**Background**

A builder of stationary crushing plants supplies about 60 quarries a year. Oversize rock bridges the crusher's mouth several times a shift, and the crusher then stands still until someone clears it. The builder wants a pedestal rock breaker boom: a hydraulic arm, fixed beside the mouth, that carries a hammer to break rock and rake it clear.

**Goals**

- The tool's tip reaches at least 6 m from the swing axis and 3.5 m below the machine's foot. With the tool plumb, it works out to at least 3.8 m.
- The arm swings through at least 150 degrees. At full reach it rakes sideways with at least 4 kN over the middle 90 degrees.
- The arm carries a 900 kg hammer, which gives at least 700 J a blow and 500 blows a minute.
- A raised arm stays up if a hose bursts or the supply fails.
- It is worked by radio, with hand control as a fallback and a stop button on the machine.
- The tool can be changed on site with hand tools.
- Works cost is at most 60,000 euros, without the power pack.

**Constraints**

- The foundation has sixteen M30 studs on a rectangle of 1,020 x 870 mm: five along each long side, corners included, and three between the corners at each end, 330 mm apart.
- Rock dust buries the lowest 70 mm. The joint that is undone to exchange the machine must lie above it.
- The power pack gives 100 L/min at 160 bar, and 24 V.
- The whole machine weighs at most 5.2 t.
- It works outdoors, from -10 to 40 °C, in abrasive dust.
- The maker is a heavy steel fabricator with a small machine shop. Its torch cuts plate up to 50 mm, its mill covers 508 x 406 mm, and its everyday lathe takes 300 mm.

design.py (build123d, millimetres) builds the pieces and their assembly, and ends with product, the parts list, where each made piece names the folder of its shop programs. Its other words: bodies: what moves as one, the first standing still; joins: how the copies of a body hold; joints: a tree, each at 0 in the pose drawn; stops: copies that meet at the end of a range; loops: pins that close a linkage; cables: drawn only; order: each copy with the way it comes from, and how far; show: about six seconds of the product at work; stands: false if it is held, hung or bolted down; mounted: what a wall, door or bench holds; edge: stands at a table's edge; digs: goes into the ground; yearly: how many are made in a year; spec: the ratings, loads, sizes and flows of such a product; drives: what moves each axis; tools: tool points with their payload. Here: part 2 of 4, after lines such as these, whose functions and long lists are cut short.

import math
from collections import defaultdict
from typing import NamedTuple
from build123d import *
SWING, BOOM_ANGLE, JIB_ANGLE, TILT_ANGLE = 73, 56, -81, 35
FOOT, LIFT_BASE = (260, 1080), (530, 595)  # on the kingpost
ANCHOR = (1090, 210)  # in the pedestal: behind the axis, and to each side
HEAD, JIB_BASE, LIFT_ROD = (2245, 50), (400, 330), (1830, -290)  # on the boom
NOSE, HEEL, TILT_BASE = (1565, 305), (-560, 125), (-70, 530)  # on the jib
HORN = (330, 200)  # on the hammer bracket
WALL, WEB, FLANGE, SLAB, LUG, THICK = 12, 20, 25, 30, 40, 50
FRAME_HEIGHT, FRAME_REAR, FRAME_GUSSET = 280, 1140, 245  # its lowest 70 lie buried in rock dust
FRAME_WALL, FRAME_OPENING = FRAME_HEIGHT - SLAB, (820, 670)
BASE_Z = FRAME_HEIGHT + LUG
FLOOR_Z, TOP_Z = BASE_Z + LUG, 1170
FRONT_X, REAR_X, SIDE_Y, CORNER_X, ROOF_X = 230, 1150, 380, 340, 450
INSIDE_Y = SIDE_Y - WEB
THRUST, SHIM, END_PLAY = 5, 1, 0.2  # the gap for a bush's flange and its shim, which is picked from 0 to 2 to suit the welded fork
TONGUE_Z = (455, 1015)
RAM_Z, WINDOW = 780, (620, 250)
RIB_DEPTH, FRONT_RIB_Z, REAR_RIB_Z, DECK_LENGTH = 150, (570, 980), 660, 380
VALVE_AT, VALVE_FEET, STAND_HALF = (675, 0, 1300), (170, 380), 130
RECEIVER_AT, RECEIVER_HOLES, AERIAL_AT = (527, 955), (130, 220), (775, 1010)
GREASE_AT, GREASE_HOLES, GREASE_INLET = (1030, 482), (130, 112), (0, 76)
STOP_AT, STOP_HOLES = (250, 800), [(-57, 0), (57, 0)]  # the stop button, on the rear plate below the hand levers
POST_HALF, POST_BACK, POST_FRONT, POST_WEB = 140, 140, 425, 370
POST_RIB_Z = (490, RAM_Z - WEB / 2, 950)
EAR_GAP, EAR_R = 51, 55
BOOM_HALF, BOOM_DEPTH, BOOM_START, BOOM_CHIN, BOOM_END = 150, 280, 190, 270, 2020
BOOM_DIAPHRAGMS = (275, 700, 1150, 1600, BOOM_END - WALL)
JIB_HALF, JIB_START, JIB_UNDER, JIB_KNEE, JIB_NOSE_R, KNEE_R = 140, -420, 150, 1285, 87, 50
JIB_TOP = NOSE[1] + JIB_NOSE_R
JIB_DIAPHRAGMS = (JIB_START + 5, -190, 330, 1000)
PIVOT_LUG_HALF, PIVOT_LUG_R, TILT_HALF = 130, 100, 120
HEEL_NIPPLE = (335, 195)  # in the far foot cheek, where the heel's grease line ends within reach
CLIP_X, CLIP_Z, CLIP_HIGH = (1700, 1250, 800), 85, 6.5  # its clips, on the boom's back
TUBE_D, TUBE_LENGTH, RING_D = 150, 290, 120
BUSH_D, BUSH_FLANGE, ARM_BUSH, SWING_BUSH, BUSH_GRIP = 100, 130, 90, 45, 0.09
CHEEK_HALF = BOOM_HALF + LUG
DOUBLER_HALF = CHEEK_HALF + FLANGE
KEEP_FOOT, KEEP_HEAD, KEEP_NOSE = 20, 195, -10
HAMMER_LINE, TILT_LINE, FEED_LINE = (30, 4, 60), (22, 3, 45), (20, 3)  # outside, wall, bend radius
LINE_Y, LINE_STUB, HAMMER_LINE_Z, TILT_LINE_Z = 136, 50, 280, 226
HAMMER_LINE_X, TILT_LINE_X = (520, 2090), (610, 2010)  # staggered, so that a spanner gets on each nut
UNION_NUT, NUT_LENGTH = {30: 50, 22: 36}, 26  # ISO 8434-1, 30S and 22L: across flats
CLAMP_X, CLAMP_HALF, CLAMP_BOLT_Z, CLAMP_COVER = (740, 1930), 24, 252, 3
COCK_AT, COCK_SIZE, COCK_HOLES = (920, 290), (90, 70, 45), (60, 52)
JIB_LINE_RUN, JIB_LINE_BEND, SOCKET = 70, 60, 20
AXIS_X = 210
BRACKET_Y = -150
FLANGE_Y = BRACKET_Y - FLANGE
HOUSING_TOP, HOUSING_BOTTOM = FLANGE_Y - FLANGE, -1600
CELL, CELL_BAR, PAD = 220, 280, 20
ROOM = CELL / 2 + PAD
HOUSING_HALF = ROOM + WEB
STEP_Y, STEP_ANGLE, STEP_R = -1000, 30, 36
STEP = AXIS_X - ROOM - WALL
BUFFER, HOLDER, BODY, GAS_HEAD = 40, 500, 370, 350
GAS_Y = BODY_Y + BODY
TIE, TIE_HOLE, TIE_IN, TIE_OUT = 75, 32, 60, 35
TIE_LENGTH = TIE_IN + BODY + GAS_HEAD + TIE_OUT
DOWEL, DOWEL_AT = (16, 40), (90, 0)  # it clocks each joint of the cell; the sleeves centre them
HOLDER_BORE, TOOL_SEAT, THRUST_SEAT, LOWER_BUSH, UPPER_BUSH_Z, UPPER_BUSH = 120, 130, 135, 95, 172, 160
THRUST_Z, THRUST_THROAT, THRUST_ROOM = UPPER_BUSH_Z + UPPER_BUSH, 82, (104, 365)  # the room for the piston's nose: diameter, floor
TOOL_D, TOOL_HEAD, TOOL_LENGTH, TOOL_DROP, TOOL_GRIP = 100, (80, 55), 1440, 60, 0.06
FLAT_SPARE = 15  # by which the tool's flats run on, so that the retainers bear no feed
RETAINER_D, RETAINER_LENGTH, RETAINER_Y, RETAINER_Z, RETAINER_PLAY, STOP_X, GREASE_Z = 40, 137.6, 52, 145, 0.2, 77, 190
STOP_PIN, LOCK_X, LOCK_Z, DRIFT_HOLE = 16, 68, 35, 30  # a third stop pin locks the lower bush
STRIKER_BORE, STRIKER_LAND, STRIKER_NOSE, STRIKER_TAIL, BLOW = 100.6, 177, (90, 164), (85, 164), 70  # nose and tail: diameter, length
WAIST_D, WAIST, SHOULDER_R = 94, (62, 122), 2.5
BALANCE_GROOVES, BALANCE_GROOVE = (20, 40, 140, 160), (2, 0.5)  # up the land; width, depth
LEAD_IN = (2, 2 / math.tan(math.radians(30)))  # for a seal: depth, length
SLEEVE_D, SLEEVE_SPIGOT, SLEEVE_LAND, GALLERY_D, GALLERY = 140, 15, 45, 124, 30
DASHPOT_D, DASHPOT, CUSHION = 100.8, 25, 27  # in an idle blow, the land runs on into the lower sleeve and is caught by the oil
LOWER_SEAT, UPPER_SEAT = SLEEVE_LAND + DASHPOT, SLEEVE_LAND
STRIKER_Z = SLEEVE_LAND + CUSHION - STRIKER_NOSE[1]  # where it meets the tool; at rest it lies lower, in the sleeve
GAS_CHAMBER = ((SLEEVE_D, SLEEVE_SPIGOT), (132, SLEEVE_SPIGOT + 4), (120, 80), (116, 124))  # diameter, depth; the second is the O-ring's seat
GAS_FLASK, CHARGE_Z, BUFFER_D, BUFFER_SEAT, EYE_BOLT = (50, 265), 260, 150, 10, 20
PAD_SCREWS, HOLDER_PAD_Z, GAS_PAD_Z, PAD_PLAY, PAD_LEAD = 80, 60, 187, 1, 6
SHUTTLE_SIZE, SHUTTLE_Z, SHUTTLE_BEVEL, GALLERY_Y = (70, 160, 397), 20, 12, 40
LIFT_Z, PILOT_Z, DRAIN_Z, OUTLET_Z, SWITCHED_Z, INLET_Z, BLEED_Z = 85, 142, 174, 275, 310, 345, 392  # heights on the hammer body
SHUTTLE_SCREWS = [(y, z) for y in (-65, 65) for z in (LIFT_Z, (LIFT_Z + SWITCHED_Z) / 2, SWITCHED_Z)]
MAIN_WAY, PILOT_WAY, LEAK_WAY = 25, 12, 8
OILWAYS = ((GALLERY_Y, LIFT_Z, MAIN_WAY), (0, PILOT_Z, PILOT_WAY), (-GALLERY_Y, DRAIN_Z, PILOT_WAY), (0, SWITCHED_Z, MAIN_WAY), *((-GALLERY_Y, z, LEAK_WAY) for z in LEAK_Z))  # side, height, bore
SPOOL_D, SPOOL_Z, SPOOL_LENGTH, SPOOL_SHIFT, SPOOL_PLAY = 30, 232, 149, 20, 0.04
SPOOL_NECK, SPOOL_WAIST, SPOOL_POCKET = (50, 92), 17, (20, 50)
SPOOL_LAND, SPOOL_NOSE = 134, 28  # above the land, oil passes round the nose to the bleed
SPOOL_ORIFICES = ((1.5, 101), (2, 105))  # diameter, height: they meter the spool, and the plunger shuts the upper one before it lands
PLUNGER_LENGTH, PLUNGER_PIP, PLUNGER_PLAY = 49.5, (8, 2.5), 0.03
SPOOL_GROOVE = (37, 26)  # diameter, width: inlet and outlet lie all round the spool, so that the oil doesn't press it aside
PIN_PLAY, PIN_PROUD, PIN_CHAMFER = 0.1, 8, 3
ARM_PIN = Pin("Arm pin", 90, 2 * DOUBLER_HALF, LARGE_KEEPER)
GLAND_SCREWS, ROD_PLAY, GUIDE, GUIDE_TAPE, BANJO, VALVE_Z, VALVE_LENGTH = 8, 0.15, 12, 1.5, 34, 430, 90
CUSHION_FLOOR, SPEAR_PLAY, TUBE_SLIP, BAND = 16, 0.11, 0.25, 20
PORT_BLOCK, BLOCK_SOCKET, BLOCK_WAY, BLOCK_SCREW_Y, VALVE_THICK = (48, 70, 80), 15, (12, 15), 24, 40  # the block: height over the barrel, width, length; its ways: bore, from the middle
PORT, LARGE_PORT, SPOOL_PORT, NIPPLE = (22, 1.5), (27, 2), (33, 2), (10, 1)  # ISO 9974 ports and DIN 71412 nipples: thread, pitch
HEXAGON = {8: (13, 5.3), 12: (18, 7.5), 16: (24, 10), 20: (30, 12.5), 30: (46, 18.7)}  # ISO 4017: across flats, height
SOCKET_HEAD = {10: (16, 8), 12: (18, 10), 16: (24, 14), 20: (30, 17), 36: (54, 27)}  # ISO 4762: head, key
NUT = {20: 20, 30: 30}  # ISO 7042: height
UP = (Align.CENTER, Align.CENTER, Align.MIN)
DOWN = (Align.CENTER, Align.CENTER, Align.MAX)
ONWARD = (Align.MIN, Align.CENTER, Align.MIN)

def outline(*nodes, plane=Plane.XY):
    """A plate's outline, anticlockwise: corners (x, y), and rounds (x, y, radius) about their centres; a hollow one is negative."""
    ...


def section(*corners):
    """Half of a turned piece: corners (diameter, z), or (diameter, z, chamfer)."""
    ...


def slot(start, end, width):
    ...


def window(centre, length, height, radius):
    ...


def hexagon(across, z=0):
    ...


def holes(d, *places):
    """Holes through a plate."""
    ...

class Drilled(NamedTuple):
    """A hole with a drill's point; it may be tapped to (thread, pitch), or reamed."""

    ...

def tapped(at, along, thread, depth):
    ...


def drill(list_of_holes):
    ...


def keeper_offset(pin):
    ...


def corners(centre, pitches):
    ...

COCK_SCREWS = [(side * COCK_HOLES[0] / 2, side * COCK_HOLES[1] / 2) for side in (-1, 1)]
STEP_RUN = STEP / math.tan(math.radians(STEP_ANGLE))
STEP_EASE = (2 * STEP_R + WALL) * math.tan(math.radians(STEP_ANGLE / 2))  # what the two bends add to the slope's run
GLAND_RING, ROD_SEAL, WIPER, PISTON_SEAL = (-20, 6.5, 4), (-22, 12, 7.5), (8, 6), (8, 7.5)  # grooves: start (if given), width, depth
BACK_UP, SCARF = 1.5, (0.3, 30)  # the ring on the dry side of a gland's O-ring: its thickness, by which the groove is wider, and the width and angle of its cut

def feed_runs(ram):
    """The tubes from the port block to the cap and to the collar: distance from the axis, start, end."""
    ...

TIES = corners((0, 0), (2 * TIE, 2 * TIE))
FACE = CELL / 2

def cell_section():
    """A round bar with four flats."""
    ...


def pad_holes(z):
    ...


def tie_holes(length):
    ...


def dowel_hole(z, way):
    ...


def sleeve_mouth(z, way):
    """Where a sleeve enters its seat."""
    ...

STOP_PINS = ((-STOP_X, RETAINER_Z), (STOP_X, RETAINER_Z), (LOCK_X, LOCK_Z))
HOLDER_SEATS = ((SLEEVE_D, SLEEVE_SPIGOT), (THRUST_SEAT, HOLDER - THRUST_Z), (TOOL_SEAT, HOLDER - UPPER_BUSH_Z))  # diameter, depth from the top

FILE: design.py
def holder_holes():
    retainers = [Drilled((-FACE, y, RETAINER_Z), (1, 0, 0), RETAINER_D, CELL + 1) for y in (-RETAINER_Y, RETAINER_Y)]
    stops = [Drilled((x, side * FACE, z), (0, -side, 0), STOP_PIN, FACE + 1) for x, z in STOP_PINS for side in (-1, 1)]
    grease = tapped((-FACE, 0, GREASE_Z), (1, 0, 0), NIPPLE, 10)._replace(depth=FACE - TOOL_SEAT / 2 + 3)
    return [*retainers, *stops, grease, dowel_hole(HOLDER, -1), *(tapped((x, y, HOLDER), (0, 0, -1), 30, TIE_IN + 6) for x, y in TIES), *pad_holes(HOLDER_PAD_Z)]


def make_tool_holder():
    with BuildPart() as part:
        extrude(cell_section(), HOLDER)
        Hole(HOLDER_BORE / 2)
        Cylinder(TOOL_SEAT / 2, LOWER_BUSH, align=UP, mode=Mode.SUBTRACT)
        with Locations((0, 0, HOLDER)):
            for d, depth in HOLDER_SEATS:
                Cylinder(d / 2, depth, align=DOWN, mode=Mode.SUBTRACT)
        drill(holder_holes())
    return part.part


def body_holes():
    oilways = [Drilled((-FACE, y, z), (1, 0, 0), d, FACE - (20 if d > LEAK_WAY else 45)) for y, z, d in OILWAYS]
    screws = [tapped((-FACE, y, z), (1, 0, 0), 10, 13)._replace(depth=15.5) for y, z in SHUTTLE_SCREWS]
    return [*tie_holes(BODY), *oilways, *screws, dowel_hole(0, 1), dowel_hole(BODY, -1)]


def make_hammer_body():
    with BuildPart() as part:
        extrude(cell_section(), BODY)
        end = lambda seat: [(0, 0), *sleeve_mouth(0, 1), (SLEEVE_D, seat), (GALLERY_D, seat), (GALLERY_D, seat + GALLERY), (STRIKER_BORE, seat + GALLERY)]
        revolve(section(*end(LOWER_SEAT), *((d, BODY - z) for d, z in reversed(end(UPPER_SEAT)))), Axis.Z, mode=Mode.SUBTRACT)
        drill(body_holes())
    return part.part


def gas_head_holes():
    charge, floor = tapped((0, FACE, CHARGE_Z), (0, -1, 0), (16, 1.5), 15)._replace(depth=FACE), GAS_CHAMBER[-1][1]
    lifting = tapped((0, 0, GAS_HEAD - BUFFER_SEAT), (0, 0, -1), EYE_BOLT, 32)  # for an eye bolt, by which the cell is lowered into the housing
    return [*tie_holes(GAS_HEAD), Drilled((0, 0, floor), (0, 0, 1), GAS_FLASK[0], GAS_FLASK[1] - floor), charge, lifting, dowel_hole(0, 1), *pad_holes(GAS_PAD_Z)]


def make_gas_head():
    with BuildPart() as part:
        extrude(cell_section(), GAS_HEAD)
        for d, depth in GAS_CHAMBER:
            Cylinder(d / 2, depth, align=UP, mode=Mode.SUBTRACT)
        with Locations((0, 0, GAS_HEAD)):
            Cylinder(BUFFER_D / 2 + 0.5, BUFFER_SEAT, align=DOWN, mode=Mode.SUBTRACT)
        drill(gas_head_holes())
    return part.part


STRIKER_PLAY, END_CLEAR = 0.05, 0.06  # of the land in the body, and of nose and tail in their sleeves


def striker_steps():
    """Diameter, from and to, from the striking face upward."""
    land, (nose, bottom), (tail, length) = STRIKER_BORE - STRIKER_PLAY, STRIKER_NOSE, STRIKER_TAIL
    levels = 0, bottom, bottom + WAIST[0], bottom + WAIST[1], bottom + STRIKER_LAND, bottom + STRIKER_LAND + length
    return list(zip((nose - END_CLEAR, land, WAIST_D, land, tail - END_CLEAR), levels, levels[1:]))


def striker_shoulders():
    """The inside corners: diameter, height, and the way in which the thinner part lies."""
    nose, _, waist, _, tail = striker_steps()
    return (nose[0], nose[2], -1), (waist[0], waist[1], 1), (waist[0], waist[2], -1), (tail[0], tail[1], 1)


def make_hammer_piston():
    with BuildPart() as part:
        (nose, *_), (land, *_), *_, (tail, _, top) = steps = striker_steps()
        (depth, length), (width, deep) = LEAD_IN, BALANCE_GROOVE
        flank = [(d, z) for d, *ends in steps for z in ends][1:-1]
        revolve(section((0, 0), (nose - 2 * depth, 0), (nose, length), *flank, (tail, top - length), (tail - 2 * depth, top), (0, top)), Axis.Z)
        corners = [edge for edge in part.edges().filter_by(GeomType.CIRCLE) for d, z, _ in striker_shoulders() if math.dist((2 * edge.radius, edge.arc_center.Z), (d, z)) < 0.01]
        fillet(corners, SHOULDER_R)
        for z in (STRIKER_NOSE[1] + z for z in BALANCE_GROOVES):
            revolve(section((land - 2 * deep, z), (land + 2, z), (land + 2, z + width), (land - 2 * deep, z + width)), Axis.Z, mode=Mode.SUBTRACT)
    return part.part


# A sleeve, from its dry end: a seal against gas or dust, two against oil, a groove that drains to the return, and a plain land that takes the pressure off them.
SLEEVE_SEALS, STEP_SEAL, SLEEVE_DRAIN, SLEEVE_PLAY = (4, 15, 26), (6.3, 7.5), (37, 6, 2), 0.05  # the seals' groove: width, depth; the drain: start, width, depth


def sleeve_rings(seat):
    """Where the O-rings' grooves start, on each side of the drain."""
    return SLEEVE_SPIGOT + 7, SLEEVE_SPIGOT + seat - 12


def sleeve_holes():
    return [Drilled((0, side * SLEEVE_D / 2, SLEEVE_DRAIN[0] + SLEEVE_DRAIN[1] / 2), (0, -side, 0), 5, 30) for side in (-1, 1)]


def make_seal_sleeve(rod, seat):
    """The lower one is the longer by its dashpot."""
    with BuildPart() as part:
        fit, top, floor, (first, last) = SLEEVE_D - SLEEVE_PLAY, SLEEVE_SPIGOT + seat, SLEEVE_SPIGOT + SLEEVE_LAND, sleeve_rings(seat)
        outer = (first, *GLAND_RING[1:]), (SLEEVE_DRAIN[0] - 2, last - SLEEVE_DRAIN[0] - 3, SLEEVE_DRAIN[2]), (last, *GLAND_RING[1:])
        outside = [corner for z, width, depth in outer for corner in ((fit, z), (SLEEVE_D - 2 * depth, z), (SLEEVE_D - 2 * depth, z + width), (fit, z + width))]
        inner = SLEEVE_DRAIN, *((z, *STEP_SEAL) for z in reversed(SLEEVE_SEALS))
        inside = [corner for z, width, depth in inner for corner in ((rod, z + width), (rod + 2 * depth, z + width), (rod + 2 * depth, z), (rod, z))]
        dashpot = [(DASHPOT_D, top, 1), (DASHPOT_D, floor)] if top > floor else []
        revolve(section((rod, 0, 1), (fit, 0, 1), *outside, (fit, top, 2), *dashpot, (rod, floor, SHOULDER_R), *inside), Axis.Z)
        drill(sleeve_holes())
    return part.part


THRUST_LENGTH = HOLDER - SLEEVE_SPIGOT - THRUST_Z


def make_thrust_ring():
    """The tool's shoulder seats in its cone, and it hands the feed on to the lower sleeve and the body."""
    with BuildPart() as part:
        seat, mouth, (room, floor) = THRUST_SEAT + TOOL_GRIP, TOOL_D + 2, THRUST_ROOM
        cone = lambda d: (d, HOLDER + STRIKER_Z - TOOL_HEAD[1] - THRUST_Z - (d - TOOL_HEAD[0]) / 2)
        throat = (room, floor - THRUST_Z + (room - THRUST_THROAT) / 2), (THRUST_THROAT, floor - THRUST_Z), cone(THRUST_THROAT), cone(mouth)
        revolve(section((mouth, 0), (seat, 0, 1), (seat, THRUST_LENGTH, 1), (room, THRUST_LENGTH, 1), *throat), Axis.Z)
    return part.part


def upper_bush_holes():
    return [Drilled((0, side * TOOL_SEAT / 2, GREASE_Z - UPPER_BUSH_Z), (0, -side, 0), 6, 17) for side in (-1, 1)]


def make_upper_tool_bush():
    """The grease runs round it, and through two holes to a groove in its bore."""
    with BuildPart() as part:
        bore, seat, low, high = TOOL_D, TOOL_SEAT + TOOL_GRIP, GREASE_Z - UPPER_BUSH_Z - 5, GREASE_Z - UPPER_BUSH_Z + 5
        outer, inner = ((seat, low), (TOOL_SEAT - 4, low), (TOOL_SEAT - 4, high), (seat, high)), ((bore, high), (bore + 4, high), (bore + 4, low), (bore, low))
        revolve(section((bore, 0, 3), (seat, 0, 1), *outer, (seat, UPPER_BUSH, 1), (bore, UPPER_BUSH, 1), *inner), Axis.Z)
        drill(upper_bush_holes())
    return part.part


def make_lower_tool_bush():
    """A stop pin lies in its groove."""
    with BuildPart() as part:
        seat, root, half = TOOL_SEAT + TOOL_GRIP, 2 * LOCK_X - STOP_PIN - 0.2, STOP_PIN / 2 + 0.1
        groove = (seat, LOCK_Z - half), (root, LOCK_Z - half), (root, LOCK_Z + half), (seat, LOCK_Z + half)
        revolve(section((TOOL_D, 0, 3), (seat, 0, 1), *groove, (seat, LOWER_BUSH, 1), (TOOL_D, LOWER_BUSH, 1)), Axis.Z)
    return part.part


def make_retainer():
    with BuildPart() as part:
        d, end = RETAINER_D - RETAINER_PLAY, RETAINER_LENGTH / 2
        revolve(section((0, -end), (d, -end, 2), (d, end, 2), (0, end)), Axis.Z)
    return part.part


TIE_SHANK, TIE_THREAD = 28, 65


def make_tie_rod():
    """Its M30 threads are rolled up from the shank."""
    with BuildPart() as part:
        Cylinder(TIE_SHANK / 2, TIE_LENGTH, align=UP)
        with Locations((0, 0, 0), (0, 0, TIE_LENGTH - TIE_THREAD)):
            Cylinder(15, TIE_THREAD, align=UP)
    return part.part


SHUTTLE_X = -FACE - SHUTTLE_SIZE[0] / 2
SHUTTLE_BACK, SHUTTLE_TOP = -FACE - SHUTTLE_SIZE[0], SHUTTLE_Z + SHUTTLE_SIZE[2]
PLUG = {PORT: (12, 27, 4, 10), LARGE_PORT: (16, 32, 4, 17), SPOOL_PORT: (16, 39, 5, 17)}  # DIN 908: length of thread, collar, its height, key
SPOOL_ROOF = SHUTTLE_TOP - PLUG[SPOOL_PORT][0]
SEAT_D, SEAT_DEPTH = 35, 2.4  # for the O-rings round the oilways


def shuttle_plugs():
    """The mouths of the galleries and the cross holes: place, way in, thread."""
    ends = [((SHUTTLE_X, y, z), (0, 0, way), LARGE_PORT) for z, way in ((SHUTTLE_Z, 1), (SHUTTLE_TOP, -1)) for y in (-GALLERY_Y, GALLERY_Y)]
    sides = [((SHUTTLE_X, side * SHUTTLE_SIZE[1] / 2, z), (0, -side, 0), thread) for side, z, thread in ((1, INLET_Z, LARGE_PORT), (-1, OUTLET_Z, PORT), (-1, BLEED_Z, PORT))]
    return [((SHUTTLE_X, 0, SHUTTLE_Z), (0, 0, 1), LARGE_PORT), *ends, *sides]


def shuttle_holes():
    thick, wide, high = SHUTTLE_SIZE
    *plugged, bleed = [tapped(at, way, thread, PLUG[thread][0] + 3) for at, way, thread in shuttle_plugs()]
    top = tapped((SHUTTLE_X, 0, SHUTTLE_TOP), (0, 0, -1), SPOOL_PORT, PLUG[SPOOL_PORT][0] + 3)._replace(depth=PLUG[SPOOL_PORT][0] + 6)
    galleries = [plugged[0]._replace(depth=SPOOL_Z - SHUTTLE_Z)] + [hole._replace(depth=high / 2 + 1) for hole in plugged[1:5]]
    crossings = [hole._replace(depth=wide / 2) for hole in plugged[5:]] + [bleed, Drilled(bleed.at, bleed.along, PILOT_WAY, wide / 2)]
    oilways = [Drilled((-FACE, y, z), (-1, 0, 0), d, thick / 2) for y, z, d in OILWAYS]
    ports = [tapped((SHUTTLE_BACK, y, INLET_Z), (1, 0, 0), PORT, 17)._replace(depth=thick / 2) for y in (-GALLERY_Y, GALLERY_Y)]
    screws = [Drilled((SHUTTLE_BACK, y, z), (1, 0, 0), 11, thick + 1) for y, z in SHUTTLE_SCREWS]
    return [*galleries, *crossings, *oilways, *ports, *screws, top, Drilled(top.at, top.along, SPOOL_D, SHUTTLE_TOP - SPOOL_Z)]


def shuttle_bevel():
    """The corners (x, z) of what is cut off the valve's lower edge, so that it clears the step in the housing's back as the cell moves on its pads and buffers."""
    rise = SHUTTLE_BEVEL / math.tan(math.radians(STEP_ANGLE))
    return (SHUTTLE_BACK, SHUTTLE_Z), (SHUTTLE_BACK + SHUTTLE_BEVEL, SHUTTLE_Z), (SHUTTLE_BACK, SHUTTLE_Z + rise)


def make_hammer_valve():
    """Pressure, pilot and return galleries side by side; the spool runs in the top of the middle one."""
    with BuildPart() as part:
        with Locations((SHUTTLE_X, 0, SHUTTLE_Z)):
            Box(*SHUTTLE_SIZE, align=UP)
        extrude(outline(*shuttle_bevel(), plane=Plane.XZ), SHUTTLE_SIZE[1] / 2, both=True, mode=Mode.SUBTRACT)
        with Locations(*(Plane((-FACE, y, z), z_dir=(-1, 0, 0)) for y, z, _ in OILWAYS)):
            Cylinder(SEAT_D / 2, SEAT_DEPTH, align=UP, mode=Mode.SUBTRACT)
        with Locations((SHUTTLE_X, 0, OUTLET_Z), (SHUTTLE_X, 0, INLET_Z)):
            Cylinder(SPOOL_GROOVE[0] / 2, SPOOL_GROOVE[1], mode=Mode.SUBTRACT)
        drill(shuttle_holes())
    return part.part


def spool_holes():
    return [Drilled((0, side * SPOOL_D / 2, z), (0, -side, 0), d, 7) for side, (d, z) in zip((-1, 1), SPOOL_ORIFICES)]


def make_spool():
    """Its lower end seats in the cone that the drill has left."""
    with BuildPart() as part:
        d, top, (low, high), (pocket, depth) = SPOOL_D - SPOOL_PLAY, SPOOL_LENGTH, SPOOL_NECK, SPOOL_POCKET
        cone = lambda d: (d, -0.3 * (SPOOL_D - d))
        neck = (d, low), (SPOOL_WAIST, low), (SPOOL_WAIST, high), (d, high)
        nose = (d, SPOOL_LAND, 0.5), (SPOOL_NOSE, SPOOL_LAND), (SPOOL_NOSE, top, 0.5), (pocket, top, 0.5), (pocket, top - depth), (0, top - depth)
        revolve(section((0, cone(MAIN_WAY)[1]), cone(MAIN_WAY), cone(d), *neck, *nose), Axis.Z)
        drill(spool_holes())
    return part.part


PLUNGER_Z = SPOOL_Z + SPOOL_LENGTH - SPOOL_POCKET[1]
PLUNGER_TRAVEL = SPOOL_ROOF - PLUNGER_Z - PLUNGER_LENGTH


def make_plunger():
    """Under pressure it stands against the plug; its pip lets the oil get under it."""
    with BuildPart() as part:
        d, (pip, high) = SPOOL_POCKET[0] - PLUNGER_PLAY, PLUNGER_PIP
        revolve(section((0, 0), (pip, 0), (pip + 2 * high, high), (d, high, 0.5), (d, PLUNGER_LENGTH, 0.5), (0, PLUNGER_LENGTH)), Axis.Z)
    return part.part


def make_top_buffer():
    with BuildPart() as part:
        high = FLANGE_Y - GAS_Y - GAS_HEAD + BUFFER_SEAT + 3  # the bracket squeezes it by 3
        revolve(section((0, 0), (BUFFER_D, 0, 2), (BUFFER_D, high, 8), (0, high)), Axis.Z)
    return part.part


def make_bottom_buffer():
    with BuildPart() as part:
        revolve(section((TOOL_D + 20, 0, 2), (2 * ROOM - 1, 0, 3), (2 * ROOM - 1, BUFFER, 3), (TOOL_D + 20, BUFFER, 2)), Axis.Z)
    return part.part


PAD_WASHER = (10.5, 30, 2.5)  # ISO 7093


def make_pad(size):
    with BuildPart() as part:
        width, high, thick, floor = size
        Box(width, high, thick, align=UP)
        chamfer(part.edges().filter_by(Axis.X).group_by(Axis.Z)[-1], PAD_LEAD)
        with Locations((0, 0, thick)), GridLocations(PAD_SCREWS, 0, 2, 1):
            CounterBoreHole(5.5, PAD_WASHER[1] / 2 + 1, thick - floor)
    return part.part


# ================================================================ bought parts
def make_bolt(d, length):
    with BuildPart() as part:
        across, high = HEXAGON[d]
        extrude(hexagon(across), high)
        revolve(section((0, 0), (1.2 * across, 0), (1.2 * across, high - 0.1 * across), (across, high), (0, high)), Axis.Z, mode=Mode.INTERSECT)
        Cylinder(d / 2, length, align=DOWN)
    return part.part


def make_screw(d, length):
    with BuildPart() as part:
        head, key = SOCKET_HEAD[d]
        revolve(section((0, -length), (d, -length, 0.6), (d, 0), (head, 0), (head, d, d / 10), (0, d)), Axis.Z)
        extrude(hexagon(key, d), -0.55 * d, mode=Mode.SUBTRACT)
    return part.part


def make_nut(d):
    with BuildPart() as part:
        extrude(hexagon(HEXAGON[d][0]), NUT[d])
        Hole(d / 2)
    return part.part


def make_annulus(bore, outside, high):
    """A washer, shim, seal, guide ring or spring pin."""
    with BuildPart() as part:
        Cylinder(outside / 2, high, align=UP)
        Hole(bore / 2)
    return part.part


def make_dowel():
    with BuildPart() as part:
        d, length = DOWEL
        revolve(section((0, 0), (d, 0, d / 10), (d, length, d / 10), (0, length)), Axis.Z)
    return part.part


def make_o_ring(bore, cord):
    with BuildPart() as part:
        Torus((bore + cord) / 2, cord / 2)
    return part.part


def make_back_up_ring(size):
    """Cut on the slant, so that it springs into its groove and its ends overlap."""
    with BuildPart() as part:
        depth, (width, angle) = GLAND_RING[2], SCARF
        Cylinder(size.bore / 2, BACK_UP, align=UP)
        Hole(size.bore / 2 - depth)
        with Locations(((size.bore - depth) / 2, 0, BACK_UP / 2)):
            Box(2 * depth, 4 * BACK_UP, width, rotation=(angle, 0, 0), mode=Mode.SUBTRACT)
    return part.part


def make_lip_seal(rod, depth, width):
    """A U-cup or a wiper: its lip, toward -z, is drawn pressing on the rod."""
    with BuildPart() as part:
        outside, middle = rod + 2 * depth, rod + depth
        revolve(section((rod - 0.3 * depth, 0), (middle - 2, 0), (middle, width / 2), (middle + 2, 0), (outside, 0), (outside, width), (rod + 0.4, width)), Axis.Z)
    return part.part


def make_step_seal(rod):
    """Its step, toward -z, is drawn pressing on the rod."""
    with BuildPart() as part:
        width, depth = STEP_SEAL[0] - 0.3, STEP_SEAL[1]
        revolve(section((rod + 2, 0), (rod + 2 * depth, 0, 1.5), (rod + 2 * depth, width, 1.5), (rod + 0.4, width), (rod - 2, 2), (rod + 2, 2)), Axis.Z)
    return part.part


def make_bearing_outer(size):
    with BuildPart() as part:
        _, outside, width, sphere = size.bearing
        Cylinder(outside / 2, width)
        Sphere(sphere / 2 + 0.1, mode=Mode.SUBTRACT)
    return part.part


def make_bearing_inner(size):
    with BuildPart() as part:
        bore, _, _, sphere = size.bearing
        Sphere(sphere / 2)
        Cylinder(bore / 2 + 4, bore)
        Box(sphere, sphere, bore, mode=Mode.INTERSECT)
        Hole(bore / 2)
    return part.part


def make_circlip(size):
    with BuildPart() as part:
        groove, thick = size.clip
        Cylinder(groove / 2, thick, align=UP)
        Hole(size.bearing[1] / 2 - 4)
        Box(groove, 14, thick, align=ONWARD, mode=Mode.SUBTRACT)
    return part.part


NIPPLE_HIGH = 13


def make_nipple():
    with BuildPart() as part:
        revolve(section((0, -7), (10, -7), (10, 1), (6, 5), (4.6, 8), (6.5, 10.5), (4.5, NIPPLE_HIGH), (0, NIPPLE_HIGH)), Axis.Z)
        extrude(hexagon(11), 4.5)
    return part.part


def make_grease_fitting():
    with BuildPart() as part:
        revolve(section((0, -7), (10, -7), (10, NIPPLE_HIGH, 1), (0, NIPPLE_HIGH)), Axis.Z)
        extrude(hexagon(12), 7)
        Hole(2)
    return part.part


def make_plug(thread):
    with BuildPart() as part:
        length, collar, high, key = PLUG[thread]
        revolve(section((0, -length), (thread[0], -length), (thread[0], 0), (collar, 0), (collar, high, 1), (0, high)), Axis.Z)
        extrude(hexagon(key, high), -8, mode=Mode.SUBTRACT)
    return part.part


def make_charge_valve():
    with BuildPart() as part:
        revolve(section((0, -12), (16, -12), (16, 18, 2), (0, 18)), Axis.Z)
        extrude(hexagon(22), 10)
    return part.part


HOSE_END, UNION = 60, 70


def make_hose_end(ferrule, bore):
    """Stud, nut and ferrule."""
    with BuildPart() as part:
        revolve(section((0, -14), (PORT[0], -14), (PORT[0], 0), (25, 0), (25, 20), (ferrule, 22), (ferrule, HOSE_END, 2), (0, HOSE_END)), Axis.Z)
        extrude(hexagon(27), 18)
        Hole(bore / 2)
    return part.part


ELBOW, SWEEP = 26, 45


def make_swept_elbow():
    """Stud and nut, a quarter bend toward x, and a ferrule."""
    with BuildPart() as part:
        with BuildLine(Plane.XZ) as path:
            Line((0, -14), (0, 25))
            bend = JernArc((0, 25), (0, 1), SWEEP, -90)
            PolarLine(bend @ 1, 5, 0)
        with BuildSketch(Plane.XY.offset(-14)):
            Circle(PORT[0] / 2)
        sweep(path=path.line)
        extrude(hexagon(30), 22)
        with Locations(Plane((SWEEP + 2, 0, 25 + SWEEP), z_dir=(1, 0, 0))):
            Cylinder(19, HOSE_END - 2, align=UP)
            Cylinder(7.5, HOSE_END - 2, align=UP, mode=Mode.SUBTRACT)
        with BuildSketch(Plane.XY.offset(-14)):
            Circle(7.5)
        sweep(path=path.line, mode=Mode.SUBTRACT)
    return part.part


def make_hose_elbow(tee):
    """Its tail points along x; a tee has a second one, upward."""
    with BuildPart() as part:
        revolve(section((0, -14), (PORT[0], -14), (PORT[0], 0), (30, 0), (30, ELBOW + 16, 3), (0, ELBOW + 16)), Axis.Z)
        with Locations(Plane((0, 0, ELBOW), z_dir=(1, 0, 0))):
            Cylinder(14, HOSE_END, align=UP)
            Cylinder(6, HOSE_END, align=UP, mode=Mode.SUBTRACT)
        if tee:
            Cylinder(14, ELBOW + HOSE_END, align=UP)
        with Locations((0, 0, -14)):
            Cylinder(7, 14 + ELBOW + (HOSE_END if tee else 7), align=UP, mode=Mode.SUBTRACT)
    return part.part


def make_union(line):
    """A cutting-ring nut on a tube's end, and the hose's ferrule."""
    with BuildPart() as part:
        d = line[0]
        revolve(section((0, -SOCKET), (d + 8, -SOCKET), (d + 8, UNION - SOCKET, 2), (0, UNION - SOCKET)), Axis.Z)
        extrude(hexagon(UNION_NUT[d], -SOCKET), NUT_LENGTH)
        Cylinder(d / 2, SOCKET, align=DOWN, mode=Mode.SUBTRACT)
        Hole(d / 2 - line[1])
    return part.part


def make_banjo():
    """It lies on z = 0, and its tube is welded in along x."""
    with BuildPart() as part:
        Cylinder(17, BANJO, align=UP)
        with Locations(Plane((0, 0, BANJO / 2), z_dir=(1, 0, 0))):
            Cylinder(12.5, 22 + SOCKET, align=UP)
            Cylinder(FEED_LINE[0] / 2 - FEED_LINE[1], 22, align=UP, mode=Mode.SUBTRACT)
        with Locations(Plane((22, 0, BANJO / 2), z_dir=(1, 0, 0))):
            Cylinder(FEED_LINE[0] / 2, SOCKET, align=UP, mode=Mode.SUBTRACT)
        Hole(PORT[0] / 2 + 0.25)
    return part.part


def make_banjo_bolt():
    with BuildPart() as part:
        extrude(hexagon(27), 10)
        Cylinder(PORT[0] / 2, BANJO + 14, align=DOWN)
        with Locations((0, 0, -10)):
            Cylinder(7, BANJO + 4, align=DOWN, mode=Mode.SUBTRACT)
        with Locations((0, 0, -BANJO / 2)):
            Cylinder(5, PORT[0], rotation=(0, 90, 0), mode=Mode.SUBTRACT)
    return part.part


HOLDING_TAIL = 50
HOLDING_PORTS = {  # where each hose tail starts, and how its swivel is set
    "Lift": [((20, 25, -24), (0, 1, 0)), ((26, 27, 24), (-0.6, 0.8, 0))],
    "Jib": [((20, -17, -38), (0.5, -0.2, -0.85)), ((20, 17, -38), (0.5, 0.1, -0.85))],
    "Tilt": [((20, -17, -38), (0.3, 0, -1)), ((20, 17, -38), (0.3, 0, -1))],
}


def make_holding_valve(ram):
    """x = 0 lies on the port block, with an O-ring of its own round each way. Two over-centre cartridges and two hose tails."""
    with BuildPart() as part:
        Box(VALVE_THICK, PORT_BLOCK[1], VALVE_LENGTH, align=(Align.MIN, Align.CENTER, Align.CENTER))
        fillet(part.edges().filter_by(Axis.Z), 3)
        with Locations(*((VALVE_THICK / 2, y, VALVE_LENGTH / 2) for y in (-17, 17))):
            Cylinder(11, 16, align=UP)
        with Locations(*(Plane(start, z_dir=way) for start, way in HOLDING_PORTS[ram.name])):
            Cylinder(14, HOLDING_TAIL, align=UP)
        with Locations(*(Plane((VALVE_THICK, side * BLOCK_SCREW_Y, 0), z_dir=(1, 0, 0)) for side in (-1, 1))):
            CounterBoreHole(5.5, 9, 10)
    return part.part


def make_band(ram):
    """Round the barrel and its feed tube."""
    with BuildPart() as part:
        barrel, tube, offset = ram.size.tube / 2, FEED_LINE[0] / 2, feed_runs(ram)[1][0]
        extrude(outline((0, 0, barrel + 0.8), (offset, 0, tube + 0.8)), BAND)
        with Locations(Rot(0, 0, 45) * Pos(0, -barrel - 4, 0)):
            Box(26, 12, BAND, align=UP)  # the worm's housing, beside the band's ends
            with Locations((15, 0, 0)):
                Box(4, 12, BAND, align=UP, mode=Mode.SUBTRACT)
        extrude(outline((0, 0, barrel), (offset, 0, tube)), BAND, mode=Mode.SUBTRACT)
    return part.part


def make_clamp_half():
    """After DIN 3015-3, bored to order for two sizes of tube. x = 0 is the bolt; z = 0 lies in the gap between the halves, which lets them squeeze the tubes."""
    with BuildPart() as part:
        with Locations((3, 0, CLAMP_HALF)):
            Box(100, 36, CLAMP_HALF - 0.5, align=DOWN)
        for line, z in ((HAMMER_LINE, HAMMER_LINE_Z), (TILT_LINE, TILT_LINE_Z)):
            with Locations((z - CLAMP_BOLT_Z, 0, 0)):
                Cylinder(line[0] / 2, 36, rotation=(90, 0, 0), mode=Mode.SUBTRACT)
        Hole(4.5)
    return part.part


def make_clamp_cover():
    with BuildPart() as part:
        extrude(window((3, 0), 96, 32, 4), CLAMP_COVER)
        Hole(4.5)
    return part.part


def make_line_clip():
    """A strip whose foot is welded on, and whose end is bent over the line, which runs along z."""
    with BuildPart() as part:
        width, strip = 15, 2
        inner = CLIP_HIGH - strip
        with Locations((0, CLIP_HIGH)):
            Cylinder(CLIP_HIGH, width)
            Cylinder(inner, width, mode=Mode.SUBTRACT)
        with Locations((0, 0)):
            Box(CLIP_HIGH, 2 * strip, width, align=(Align.MIN, Align.MIN, Align.CENTER), mode=Mode.SUBTRACT)
            Box(20, strip, width, align=(Align.MIN, Align.MIN, Align.CENTER))
    return part.part


def make_ball_cock():
    with BuildPart() as part:
        length, high, thick = COCK_SIZE
        Box(length, high, thick, align=UP)
        fillet(part.edges().filter_by(Axis.Z), 4)
        with Locations((0, 0, thick)):
            Cylinder(10, 14, align=UP)
        with Locations((-12, 0, thick + 14)):
            Box(110, 20, 6, align=ONWARD)
        for side in (-1, 1):
            end = Plane((side * length / 2, 0, thick / 2), x_dir=(0, 1, 0), z_dir=(side, 0, 0))
            extrude(end * hexagon(UNION_NUT[HAMMER_LINE[0]], 6), NUT_LENGTH)
            with Locations(end):
                Cylinder(21, 6, align=UP)
            with Locations(end.offset(-SOCKET)):
                Cylinder(HAMMER_LINE[0] / 2, SOCKET + 6 + NUT_LENGTH, align=UP, mode=Mode.SUBTRACT)
        with Locations((0, 0, thick / 2)):
            Cylinder(HAMMER_LINE[0] / 2 - HAMMER_LINE[1], length, rotation=(0, 90, 0), mode=Mode.SUBTRACT)
        holes(9, *COCK_SCREWS)
    return part.part


def make_moil():
    """z = 0 is the struck face. Its shoulder bears on the thrust ring, and two flats take the retainers."""
    with BuildPart() as part:
        d, (head, high), level = TOOL_D - 0.4, TOOL_HEAD, RETAINER_Z - HOLDER - STRIKER_Z
        revolve(section((0, -TOOL_LENGTH), (22, -TOOL_LENGTH), (d, 190 - TOOL_LENGTH), (d, -high - (d - head) / 2), (head, -high), (head, 0, 4), (0, 0)), Axis.Z)
        for y in (-RETAINER_Y, RETAINER_Y):
            extrude(Plane.YZ * slot((y, level - FLAT_SPARE), (y, level + TOOL_DROP), RETAINER_D), TOOL_D, both=True, mode=Mode.SUBTRACT)
    return part.part


SECTIONS = dict(inlet=-135, lift=-75, hammer=-25, tilt=25, jib=75, swing=125)  # along the valve
WORKING = [y for name, y in SECTIONS.items() if name != "inlet"]
VALVE_HIGH, TAIL_X, FOOT_PLATE, MODULE_X, MODULE_TOP = 110, (-35, 35), 10, -160, 130
VALVE_PORTS = [(x, y, VALVE_HIGH) for y in SECTIONS.values() for x in TAIL_X]
LEVER_SEATS = [Location(Plane((110, y, VALVE_HIGH + 10), z_dir=(1, 0, 1))) for y in WORKING]

def make_control_valve():
    """Inlet block, five sections and end plate on two feet; the electric modules face forward."""
    with BuildPart() as part:
        with Locations(*((side * VALVE_FEET[0] / 2, 0, 0) for side in (-1, 1))):
            Box(36, VALVE_FEET[1] + 30, FOOT_PLATE, align=UP)
        with Locations((0, 0, 4)):
            Box(210, 335, VALVE_HIGH - 14, align=UP)
        for name, y in SECTIONS.items():
            with Locations((0, y, 2)):
                Box(230, 68 if name == "inlet" else 47, VALVE_HIGH - 2, align=UP)
        with Locations(*((MODULE_X + 5, y, 10) for y in WORKING)):
            Box(84, 44, 80, align=UP)
        with Locations(*((MODULE_X, y, 90) for y in WORKING)):
            Box(30, 30, MODULE_TOP - 90, align=UP)
        with Locations(*LEVER_SEATS):
            Cylinder(11, 35, align=DOWN)
            Cylinder(5, 14, align=DOWN, mode=Mode.SUBTRACT)
        with Locations(*(Plane((x, -165, 70), z_dir=(0, -1, 0)) for x in (-48, 0, 48))):
            Cylinder(16, 22, align=UP)  # the inlet's reducing valve, relief valve and gauge plug
        for x, z in corners((0, 55), (190, 70)):
            extrude(Plane((x, -169, z), z_dir=(0, -1, 0)) * hexagon(13), 6.5)  # the nuts of the stay bolts
        with Locations(*((side * 75, y, VALVE_HIGH) for side in (-1, 1) for name, y in SECTIONS.items() if name not in ("inlet", "hammer"))):
            Cylinder(10, 10, align=UP)  # a shock and suction valve at each port of the four axes
        with Locations(*VALVE_PORTS):
            Cylinder(PORT[0] / 2, 20, align=DOWN, mode=Mode.SUBTRACT)
        holes(13, *corners((0, 0), VALVE_FEET))
    return part.part


def make_valve_lever():
    with BuildPart() as part:
        revolve(section((0, -12), (10, -12), (10, 0), (14, 0), (14, 6), (10, 6), (10, 130, 2), (0, 130)), Axis.Z)
    return part.part


RECEIVER = (205, 190, 50, 65)  # width, height, depth of base and of lid


def make_receiver_base():
    with BuildPart() as part:
        width, high, deep, _ = RECEIVER
        extrude(window((0, 0), width - 10, high - 10, 15), deep)
        for x in (-RECEIVER_HOLES[0] / 2, RECEIVER_HOLES[0] / 2):
            extrude(window((x, 0), 26, RECEIVER_HOLES[1] + 24, 8), 6)
        holes(9, *corners((0, 0), RECEIVER_HOLES))
    return part.part


def make_receiver_lid():
    with BuildPart() as part:
        width, high, _, deep = RECEIVER
        extrude(window((0, 0), width, high, 22), deep)
        fillet(part.edges().group_by(Axis.Z)[-1], 10)
        extrude(Plane.XY.offset(deep) * window((10, 5), 115, 100, 6), -3, mode=Mode.SUBTRACT)
    return part.part


def make_receiver_plug():
    """Heavy-duty connector with its gland; y = 0 lies on the receiver's underside."""
    with BuildPart() as part:
        with Locations((0, -32, 0)):
            Box(85, 64, 44)
        fillet(part.edges().filter_by(Axis.Y), 6)
        with Locations((0, -80, 0)):
            Cylinder(15, 36, rotation=(90, 0, 0))
    return part.part


def make_aerial():
    with BuildPart() as part:
        revolve(section((0, 0), (105, 0), (105, 12), (80, 26), (26, 34), (16, 75), (5, 80), (5, 250), (0, 250)), Axis.Z)
    return part.part


STOP_BOX = (80, 90, 60)


def make_stop_box():
    """Its gland points down."""
    with BuildPart() as part:
        width, high, deep = STOP_BOX
        extrude(window((0, 0), width, high, 8), deep)
        extrude(window((0, 0), 2 * STOP_HOLES[1][0] + 24, 26, 8), 6)
        with Locations(Plane((0, -high / 2, deep - 18), z_dir=(0, -1, 0))):
            Cylinder(10, 20, align=UP)
        holes(9, *STOP_HOLES)
    return part.part


def make_hand_switch():
    """A box like the stop button's, with a knob that takes a padlock."""
    box = make_stop_box()
    with BuildPart() as part:
        add(box)
        with Locations((0, 0, STOP_BOX[2])):
            Cylinder(20, 10, align=UP)
            Box(12, 36, 26, align=UP)
    return part.part


def make_stop_button():
    with BuildPart() as part:
        revolve(section((0, 0), (28, 0), (28, 16), (40, 18), (40, 30, 4), (0, 30)), Axis.Z)
    return part.part


GREASE_TAILS = [(x, -75, -20) for x in (-60, -30, 0, 30, 60)]


def make_grease_block():
    """z = 0 lies on the inside of the side plate; five metering valves hang in the window, under the inlet's nipple."""
    with BuildPart() as part:
        with Locations((0, 95, 0)):
            Box(170, 70, 40, align=DOWN)
        for x, y, z in GREASE_TAILS:
            with Locations(Plane((x, 60, z), z_dir=(0, -1, 0))):
                Cylinder(9, 85, align=UP)
                Cylinder(5, 60 - y, align=UP)
        with Locations(*((side * GREASE_HOLES[0] / 2, GREASE_HOLES[1], 0) for side in (-1, 1))):
            Cylinder(4, 20, align=DOWN, mode=Mode.SUBTRACT)
        with Locations(GREASE_INLET):
            Cylinder(NIPPLE[0] / 2, 12, align=DOWN, mode=Mode.SUBTRACT)
    return part.part


# ================================================================ where each copy stands, and how it gets there
POST = Rot(0, 0, 180 - SWING) * Rot(90, 0, 0)
BOOM = POST * Pos(*FOOT) * Rot(0, 0, BOOM_ANGLE)
JIB = BOOM * Pos(*HEAD) * Rot(0, 0, JIB_ANGLE)
HAMMER = JIB * Pos(*NOSE) * Rot(0, 0, TILT_ANGLE)
SITE = Location()
FRAMES = dict(pedestal=SITE, kingpost=POST, boom=BOOM, jib=JIB, hammer=HAMMER)
# How a plate is turned: in a link, LYING has its thickness along y and ACROSS along x; on the site, ALONG stands beside x and FACING across it.
LYING, ACROSS, FLIP, ALONG, FACING = Rot(-90, 0, 0), Rot(0, 90, 0), Rot(180, 0, 0), Rot(90, 0, 0), Location(Plane.YZ)
X, Y, Z = Vector(1, 0, 0), Vector(0, 1, 0), Vector(0, 0, 1)
OPENED = {"in_place": "opened"}  # a seal or split ring that is sprung into its groove

PLACES, BODIES, PORTS = defaultdict(list), defaultdict(list), {}
JOINS, ORDER, JOINTS, LOOPS, STOPS, DRIVES = [], [], [], [], [], []


def point(frame, *at):
    return [round(v, 3) for v in (frame * Pos(*at)).position]


def heading(frame, way):
    return [round(v, 6) for v in ((frame * Pos(way)).position - frame.position).normalized()]


def facing(at, way):
    """A place whose z points along way."""
    return Location(Plane(at, z_dir=way))


def both_sides(half, thick):
    """The near and the far one of two plates whose outer faces lie at half: is it the near one, its place, the way it comes from."""
    return (True, Pos(0, 0, -half), -Z), (False, Pos(0, 0, half - thick), Z)


def near_or_far(name, near):
    return f"{name} {'near' if near else 'far'}"


class Unit:
    """What is built aside as one. Its copies are placed in its frame, and belong to its body unless another is named."""

    def __init__(self, name, body, frame=SITE):
        self.name, self.body, self.frame, self.steps = name, body, frame, []

    def place(self, piece, place, body=None):
        PLACES[piece].append(self.frame * place)
        BODIES[body or self.body].append(f"{piece}-{len(PLACES[piece])}")
        return BODIES[body or self.body][-1]

    def step(self, copies, way, travel, **how):
        self.steps.append({"put": copies, "from": heading(self.frame, way), "travel": round(travel), **how} if self.steps else {"put": copies})

    def fit(self, piece, place, way=None, travel=300, body=None, how=None, **joins):
        """One copy. It comes from way, or along its own z; joins are weld=..., press=..., each with one copy or several."""
        copy = self.place(piece, place, body)
        self.step([copy], Vector(heading(place, Z)) if way is None else way, travel, **(how or {}))
        JOINS.extend([copy, other, kind] for kind, others in joins.items() for other in ([others] if isinstance(others, str) else others))
        return copy

    def thread_in(self, piece, place, path, body=None):
        """One copy that comes round a corner; path is its way out."""
        self.steps.append({"put": [self.place(piece, place, body)], "path": [[round(v * move.length, 3) for v in heading(self.frame, move)] for move in map(Vector, path)]})

    def fit_all(self, piece, places, travel):
        """Screws, nuts or washers, one after the other."""
        return [self.fit(piece, place, travel=travel) for place in places]

    def take(self, other, way, travel):
        ORDER.append({"group": other.name, "steps": other.steps})
        self.step(["@" + other.name], way, travel)

    def bosses(self, piece, centre, half, plates, inward=True):
        """A boss or ring in each of two plates, put in from between them."""
        for plate, place in zip(plates, (Pos(*centre, -half), Pos(*centre, half) * FLIP)):
            self.fit(piece, place, Vector(heading(place, Z if inward else -Z)), LUG + 5, weld=plate)

    def bush(self, piece, place, seat):
        """The shim is slipped over the bush, whose flange then holds it."""
        pair = Unit(f"{piece.lower()} {len(PLACES[piece]) + 1}", self.body, self.frame * place)
        JOINS.append([pair.fit(piece, Pos(0, 0, SHIM)), seat, "press"])
        pair.fit("Shim", SITE, -Z, ARM_BUSH + 10)
        self.take(pair, Vector(heading(place, Z)), ARM_BUSH + 10)

    def dust_rings(self, middle, length, body):
        """Split rings, sprung round the flanges at both ends of a tube once its pin is in."""
        for side in (-1, 1):
            self.fit("Dust ring", middle * Pos(0, 0, side * (length + THRUST) / 2), body=body, how=OPENED)

    def grease_point(self, place, port=None, body=None):
        """A nipple for the gun or, where a line feeds the point, a fitting."""
        self.fit("Grease fitting" if port else "Grease nipple", place, travel=20, body=body)
        if port:
            PORTS[port, "grease"] = body or self.body, self.frame * place * Pos(0, 0, NIPPLE_HIGH)

    def bearing_tube(self, centre, grease, plates, port=None):
        """A pivot tube through two plates; later() fits its bushes and its nipple, once the link is welded and painted."""
        place = Pos(*centre) * Rot(0, 0, grease)
        tube = self.fit("Pivot tube", place, Z, TUBE_LENGTH + 10, weld=plates)

        def later():
            for end in (place, place * FLIP):
                self.bush("Arm bush", end * Pos(0, 0, TUBE_LENGTH / 2), tube)
            self.grease_point(place * facing((TUBE_D / 2, 0, 0), X), port)

        return tube, later

    def pin(self, pin, face, body):
        """face: z out of the plate that bears the keeper, x toward the keeper."""
        keeper, seat = pin.keeper, face * Pos(keeper_offset(pin), 0, 0)
        self.fit(pin.name, face, travel=pin.grip + 2 * PIN_PROUD, body=body)
        self.thread_in(keeper.name, seat, [Vector(heading(face, X)) * (keeper.slot + 2), Vector(heading(face, Z)) * 25], body)
        for y in (-keeper.pitch / 2, keeper.pitch / 2):
            self.fit(f"Bolt M{keeper.bolt}x{keeper.bolt_length}", seat * Pos(0, y, keeper.thick), travel=keeper.bolt_length + 2, body=body)

    def link_pin(self, pin, body, centre, keeper):
        self.pin(pin, FRAMES[body] * Pos(*centre, -pin.grip / 2) * Rot(0, 0, keeper) * FLIP, body)
        if pin == ARM_PIN:
            self.dust_rings(FRAMES[body] * Pos(*centre), TUBE_LENGTH, body)


def support_frame():
    unit, middle = Unit("support frame", "pedestal"), (FRONT_X + FRAME_REAR) / 2
    plate = unit.fit("Frame plate", Pos(0, 0, FRAME_HEIGHT))
    sides = [unit.fit("Frame side", Pos(middle, y, SLAB + FRAME_WALL / 2) * ALONG, -Z, weld=plate) for y in (-INSIDE_Y, SIDE_Y)]
    ends = [unit.fit("Frame end", Pos(x, 0, SLAB + FRAME_WALL / 2) * FACING, -Z, weld=[plate, *sides]) for x in (FRONT_X, FRAME_REAR - WEB)]
    foot = unit.fit("Frame foot", SITE, -Z, weld=[*sides, *ends])
    for y in (-FRAME_GUSSET, FRAME_GUSSET):
        unit.fit("Frame gusset", Pos(FRONT_X, y + WALL / 2, 0) * ALONG, -X, weld=[plate, ends[0], foot])
    return unit


def pedestal():
    unit, inside = Unit("pedestal", "pedestal"), FRONT_X + LUG
    base = unit.fit("Base plate", Pos(0, 0, BASE_Z))
    front = unit.fit("Front plate", Pos(FRONT_X, 0, 0) * FACING, Z, weld=base)

    def lug(piece, ring, z, *under):
        plate = unit.fit(piece, Pos(0, 0, z), -X, weld=[*under, front])
        unit.fit(ring, Pos(0, 0, z), travel=THICK + 10, weld=plate)
        return plate

    lug("Thick swing lug", "Swing ring", FLOOR_Z + LUG, lug("Swing lug", "Pivot ring", FLOOR_Z, base))
    for z in (TONGUE_Z[0] + 2 * THICK + THRUST, TONGUE_Z[1] - THRUST - LUG):
        lug("Swing lug", "Pivot ring", z)
    sides = [unit.fit(near_or_far("Pedestal side", near), Pos(0, y, 0) * ALONG, way, weld=[base, front]) for near, y, way in ((True, -INSIDE_Y, -Y), (False, SIDE_Y, Y))]
    for z in FRONT_RIB_Z:
        unit.fit("Pedestal rib", Pos(inside, 0, z), X, 1000, weld=[front, *sides])
    rear = unit.fit("Rear plate", Pos(REAR_X, 0, 0) * FACING, X, weld=[base, *sides])
    unit.fit("Pedestal rib", Pos(REAR_X - RIB_DEPTH, 0, REAR_RIB_Z), Z, 600, weld=[rear, *sides])
    for z in (RAM_Z - EAR_GAP / 2 - LUG, RAM_Z + EAR_GAP / 2):
        for side in (-1, 1):
            unit.fit("Anchor lug", Pos(ANCHOR[0], side * ANCHOR[1], z), Z, 500, weld=rear)
    top = unit.fit("Top plate", Pos(0, 0, TOP_Z - THICK), weld=[front, *sides])
    unit.fit("Swing ring", Pos(0, 0, TOP_Z - THICK), travel=80, weld=top)
    deck = unit.fit("Valve deck", Pos(ROOF_X, 0, TOP_Z - THICK), weld=[top, *sides])
    legs = [unit.fit("Valve leg", Pos(VALVE_AT[0], y, TOP_Z - THICK + WALL) * ALONG, Z, weld=deck) for y in (WALL - STAND_HALF, STAND_HALF)]
    unit.fit("Valve shelf", Pos(VALVE_AT) * Pos(0, 0, -WEB), weld=legs)
    for side, plate in zip((-1, 1), sides):
        unit.fit("Lifting eye", Pos((FRONT_X + CORNER_X) / 2 + 10, side * 410 + WEB / 2, TOP_Z) * ALONG, Z, weld=top)
        unit.fit("Lifting eye", Pos(REAR_X - 90, side * (SIDE_Y - WEB / 2) + WEB / 2, TOP_Z) * ALONG, Z, weld=plate)
    return unit


EAR_Z = (RAM_Z - EAR_GAP / 2 - LUG, RAM_Z + EAR_GAP / 2)


def kingpost():
    unit, (near, far) = Unit("kingpost", "kingpost", POST), both_sides(POST_HALF, LUG)
    sides = [unit.fit("Kingpost side near", near[1])]
    back = unit.fit("Kingpost back", Pos(POST_BACK, (TONGUE_Z[0] + TONGUE_Z[1] + 2 * THICK) / 2) * ACROSS, Z, weld=sides)
    front = unit.fit("Kingpost front", Pos(POST_WEB, (POST_RIB_Z[0] + POST_RIB_Z[2] + WEB) / 2) * ACROSS, Z, weld=sides)
    ribs = [unit.fit("Kingpost rib", Pos(POST_BACK + SLAB, y) * LYING, Z, weld=[back, front, *sides]) for y in POST_RIB_Z]
    sides.append(unit.fit("Kingpost side far", far[1], weld=[back, front, ribs[0], ribs[2]]))
    unit.bosses("Lift base boss", LIFT_BASE, POST_HALF, sides)
    _, finish_tube = unit.bearing_tube(FOOT, 110, sides, "foot")
    tubes = []
    for z in TONGUE_Z:
        lower = unit.fit("Tongue", Pos(0, z + THICK) * LYING * FLIP, -X, weld=[back, *sides])
        upper = unit.fit("Tongue", Pos(0, z + THICK) * LYING, -X, weld=[back, *sides, lower])
        tubes.append(unit.fit("Tongue tube", Pos(0, z) * LYING, travel=2 * THICK + 10, weld=[lower, upper]))
    for z in EAR_Z:
        unit.fit("Swing ear", Pos(0, z) * LYING, -Z, weld=sides[0])
        unit.fit("Swing ear", Pos(0, z + LUG) * LYING * FLIP, Z, weld=sides[1])
    finish_tube()
    for z, tube in zip(TONGUE_Z, tubes):
        unit.bush("Swing bush", Pos(0, z) * LYING * FLIP, tube)
        unit.bush("Swing bush", Pos(0, z + 2 * THICK) * LYING, tube)
    return unit


def boom():
    unit, half, (near, far) = Unit("boom", "boom", BOOM), BOOM_DEPTH / 2, both_sides(BOOM_HALF, WALL)
    bottom = unit.fit("Boom bottom", Pos(BOOM_CHIN, -half) * LYING)
    sides = [unit.fit("Boom side", place, way, weld=bottom) for _, place, way in (near, far)]
    walls = [unit.fit("Boom diaphragm", Pos(x, 0) * ACROSS, Y, weld=[bottom, *sides]) for x in BOOM_DIAPHRAGMS]
    top = unit.fit("Boom top", Pos(BOOM_START, half - WALL) * LYING, weld=[*sides, walls[0], walls[-1]])
    cheeks = {}
    for name, pivot, keeper, ram_pin in (("Foot cheek", (0, 0), KEEP_FOOT, JIB_BASE), ("Head cheek", HEAD, KEEP_HEAD, LIFT_ROD)):
        cheeks[name] = [unit.fit(near_or_far(name, is_near), place, way, weld=side) for (is_near, place, way), side in zip(both_sides(CHEEK_HALF, LUG), sides)]
        unit.bosses("Boom boss", ram_pin, CHEEK_HALF, cheeks[name])
        fork(unit, pivot, keeper, cheeks[name])
    for side in (-1, 1):
        unit.fit("Lifting eye", Pos(BOOM_END - 70, half, side * 120 - WEB / 2), Y, weld=top)
    for x in CLIP_X:
        unit.fit("Line clip", Pos(x, half, -CLIP_Z) * ACROSS, Y, 30, weld=top)
    for k, side in enumerate((-1, 1)):
        outward = Pos(0, LINE_Y, 0) * LYING * Rot(0, 0, -90 * side)  # x points away from the boom, z up
        brackets = [Pos(x, 0, side * CHEEK_HALF) * outward * Pos(0, 0, -CLAMP_HALF - WALL) for x in CLAMP_X]
        for place, name in zip(brackets, cheeks):
            unit.fit("Clamp bracket", place, Z * side, weld=cheeks[name][k])
    unit.grease_point(Pos(*HEEL_NIPPLE, CHEEK_HALF))
    unit.grease_point(Pos(*HEEL_NIPPLE, BOOM_HALF) * FLIP, "cheek")
    for side in (-1, 1):
        boom_lines(unit, side)
    return unit


def fork(unit, pivot, keeper, cheeks):
    """The rings and doublers that carry an arm pin in two cheeks."""
    unit.bosses("Pivot ring", pivot, CHEEK_HALF, cheeks, inward=False)
    for (near, place, way), cheek in zip(both_sides(DOUBLER_HALF, FLANGE), cheeks):
        unit.fit(near_or_far("Doubler", near), Pos(*pivot) * Rot(0, 0, keeper) * place, way, weld=cheek)


def union(unit, name, line, place, tube):
    unit.fit(f"Union {line[0]}", place, travel=SOCKET + 5, crimp=tube)
    PORTS[name] = unit.body, unit.frame * place * Pos(0, 0, UNION - SOCKET)


def boom_lines(unit, side):
    clamps = [Pos(x, LINE_Y, side * CLAMP_BOLT_Z) * LYING * Rot(0, 0, -90 * side) for x in CLAMP_X]
    halves = [unit.fit("Clamp half", place * FLIP, Y, 60) for place in clamps]
    tubes = []
    for name, line, (start, end), z in (("Hammer line", HAMMER_LINE, HAMMER_LINE_X, HAMMER_LINE_Z), ("Tilt line", TILT_LINE, TILT_LINE_X, TILT_LINE_Z)):
        mouth = (start, LINE_Y + line[2] + LINE_STUB, side * z)
        tubes.append(unit.fit(name, Pos(mouth) * Rot(0, 0, -90), Y, 60, clamp=halves))
        union(unit, (name, "foot", side), line, facing(mouth, Y), tubes[-1])
        union(unit, (name, "head", side), line, facing((end, LINE_Y, side * z), X), tubes[-1])
    for place in clamps:
        unit.fit("Clamp half", place, Y, 60, clamp=tubes)
        unit.fit("Clamp cover", place * Pos(0, 0, CLAMP_HALF), travel=20)
        unit.fit("Bolt M8x60", place * Pos(0, 0, CLAMP_HALF + CLAMP_COVER), travel=70)


def jib():
    unit, middle = Unit("jib", "jib", JIB), (JIB_UNDER + JIB_TOP) / 2
    bottom = unit.fit("Jib bottom", LYING)
    sides = [unit.fit("Jib side", place, way, weld=bottom) for _, place, way in both_sides(JIB_HALF, WALL)]
    walls = [unit.fit("Jib diaphragm", Pos(x, middle) * ACROSS, Y, weld=[bottom, *sides]) for x in JIB_DIAPHRAGMS]
    nose, finish_nose = unit.bearing_tube(NOSE, 0, [*sides, bottom])  # welded inside as well, while the box is open
    top = unit.fit("Jib top", Pos(JIB_START, JIB_TOP - WALL) * LYING, weld=[*sides, walls[0], nose])
    lugs = [unit.fit("Pivot lug", place, -Y, weld=bottom) for _, place, _ in both_sides(PIVOT_LUG_HALF, LUG)]
    _, finish_pivot = unit.bearing_tube((0, 0), -90, lugs)
    for x in (-PIVOT_LUG_R, PIVOT_LUG_R - WALL):
        unit.fit("Pivot web", Pos(x, JIB_UNDER / 2) * ACROSS, -Y, weld=[bottom, *lugs])
    cheeks = [unit.fit(near_or_far("Jib cheek", near), place, way, weld=side) for (near, place, way), side in zip(both_sides(JIB_HALF + LUG, LUG), sides)]
    unit.bosses("Heel boss", HEEL, JIB_HALF + LUG, cheeks)
    lugs = [unit.fit(near_or_far("Tilt lug", near), place, Y, weld=top) for near, place, _ in both_sides(TILT_HALF, LUG)]
    unit.bosses("Tilt boss", TILT_BASE, TILT_HALF, lugs)
    pads = Pos(*COCK_AT, -JIB_HALF) * Rot(0, 180, 0), Pos(*COCK_AT, JIB_HALF)
    for place, side in zip(pads, sides):
        unit.fit("Cock pad", place, weld=side)
    finish_nose()
    finish_pivot()
    for side, pad in zip((-1, 1), pads):
        cock = unit.fit("Ball cock", pad * Pos(0, 0, WALL), travel=60)
        unit.fit_all("Bolt M8x55", [pad * Pos(x, y, WALL + COCK_SIZE[2]) for x, y in COCK_SCREWS], 60)
        for end, turn in (("rear", Rot(0, 0, 180)), ("front", FLIP)):
            start = Pos(*COCK_AT, side * (JIB_HALF + WALL + COCK_SIZE[2] / 2)) * turn * Pos(COCK_SIZE[0] / 2 - SOCKET, 0)
            tube = unit.fit("Jib line", start, Vector(heading(start, X)), SOCKET + NUT_LENGTH + 10, crimp=cock)
            radius = HAMMER_LINE[2]
            mouth = start * Pos(JIB_LINE_RUN, radius) * Rot(0, 0, JIB_LINE_BEND) * Pos(LINE_STUB, -radius) * ACROSS
            union(unit, ("Jib line", end, side), HAMMER_LINE, mouth, tube)
    return unit


def bracket():
    unit = Unit("bracket", "hammer", HAMMER)
    base = unit.fit("Bracket base", Pos(AXIS_X, FLANGE_Y) * LYING)
    horns = [unit.fit(near_or_far("Horn", near), place, Y, weld=base) for near, place, _ in both_sides(TILT_HALF, LUG)]
    unit.fit("Horn web", Pos(375, BRACKET_Y + 110) * ACROSS, X, weld=[base, *horns])
    unit.bosses("Tilt boss", HORN, TILT_HALF, horns)
    fork(unit, (0, 0), KEEP_NOSE, [unit.fit("Bracket cheek", place, way, weld=base) for _, place, way in both_sides(CHEEK_HALF, LUG)])
    return unit


def housing():
    unit, front_x = Unit("hammer", "hammer", HAMMER), AXIS_X + ROOM
    front = unit.fit("Housing front", Pos(front_x, (HOUSING_TOP + HOUSING_BOTTOM) / 2) * ACROSS)
    sides = [unit.fit("Housing side", place, way, weld=front) for _, place, way in both_sides(HOUSING_HALF, WEB)]
    back = unit.fit("Housing back", Location(Plane((0, HOUSING_TOP, 0), x_dir=-Y, z_dir=X)), -X, weld=sides)
    flange = unit.fit("Housing flange", Pos(AXIS_X, HOUSING_TOP) * LYING, weld=[front, back, *sides])
    sole = unit.fit("Housing sole", Pos(AXIS_X, HOUSING_BOTTOM - SLAB) * LYING, -Y, weld=[front, back, *sides])
    for side, plate in zip((-1, 1), sides):
        outward = lambda x, thick: Pos(x + side * thick / 2, HOUSING_TOP, side * HOUSING_HALF) * Rot(0, -90 * side, 0)
        unit.fit("Housing rib", outward(0, WEB), Z * side, weld=[flange, plate])
        for x in (175, 345):
            unit.fit("Housing gusset", outward(x, WALL), Z * side, weld=[flange, plate])
        edge = side * (ROOM - 20)
        unit.fit("Housing gusset", Pos(front_x + WALL, HOUSING_TOP, edge - WALL / 2), X, weld=[flange, front])
        unit.fit("Sole rib", Pos(front_x + WALL, HOUSING_BOTTOM, edge - WALL / 2), X, weld=[sole, front])
        unit.fit("Sole rib", Pos(STEP, HOUSING_BOTTOM, edge + WALL / 2) * Rot(0, 180, 0), -X, weld=[sole, back])
    slope = Pos(STEP / 2, STEP_Y - (STEP_RUN + STEP_EASE + WALL * math.tan(math.radians(STEP_ANGLE / 2))) / 2, -WEB / 2) * Rot(0, 0, 90 + STEP_ANGLE)
    unit.fit("Small lifting eye", slope, -X, weld=back)
    return unit
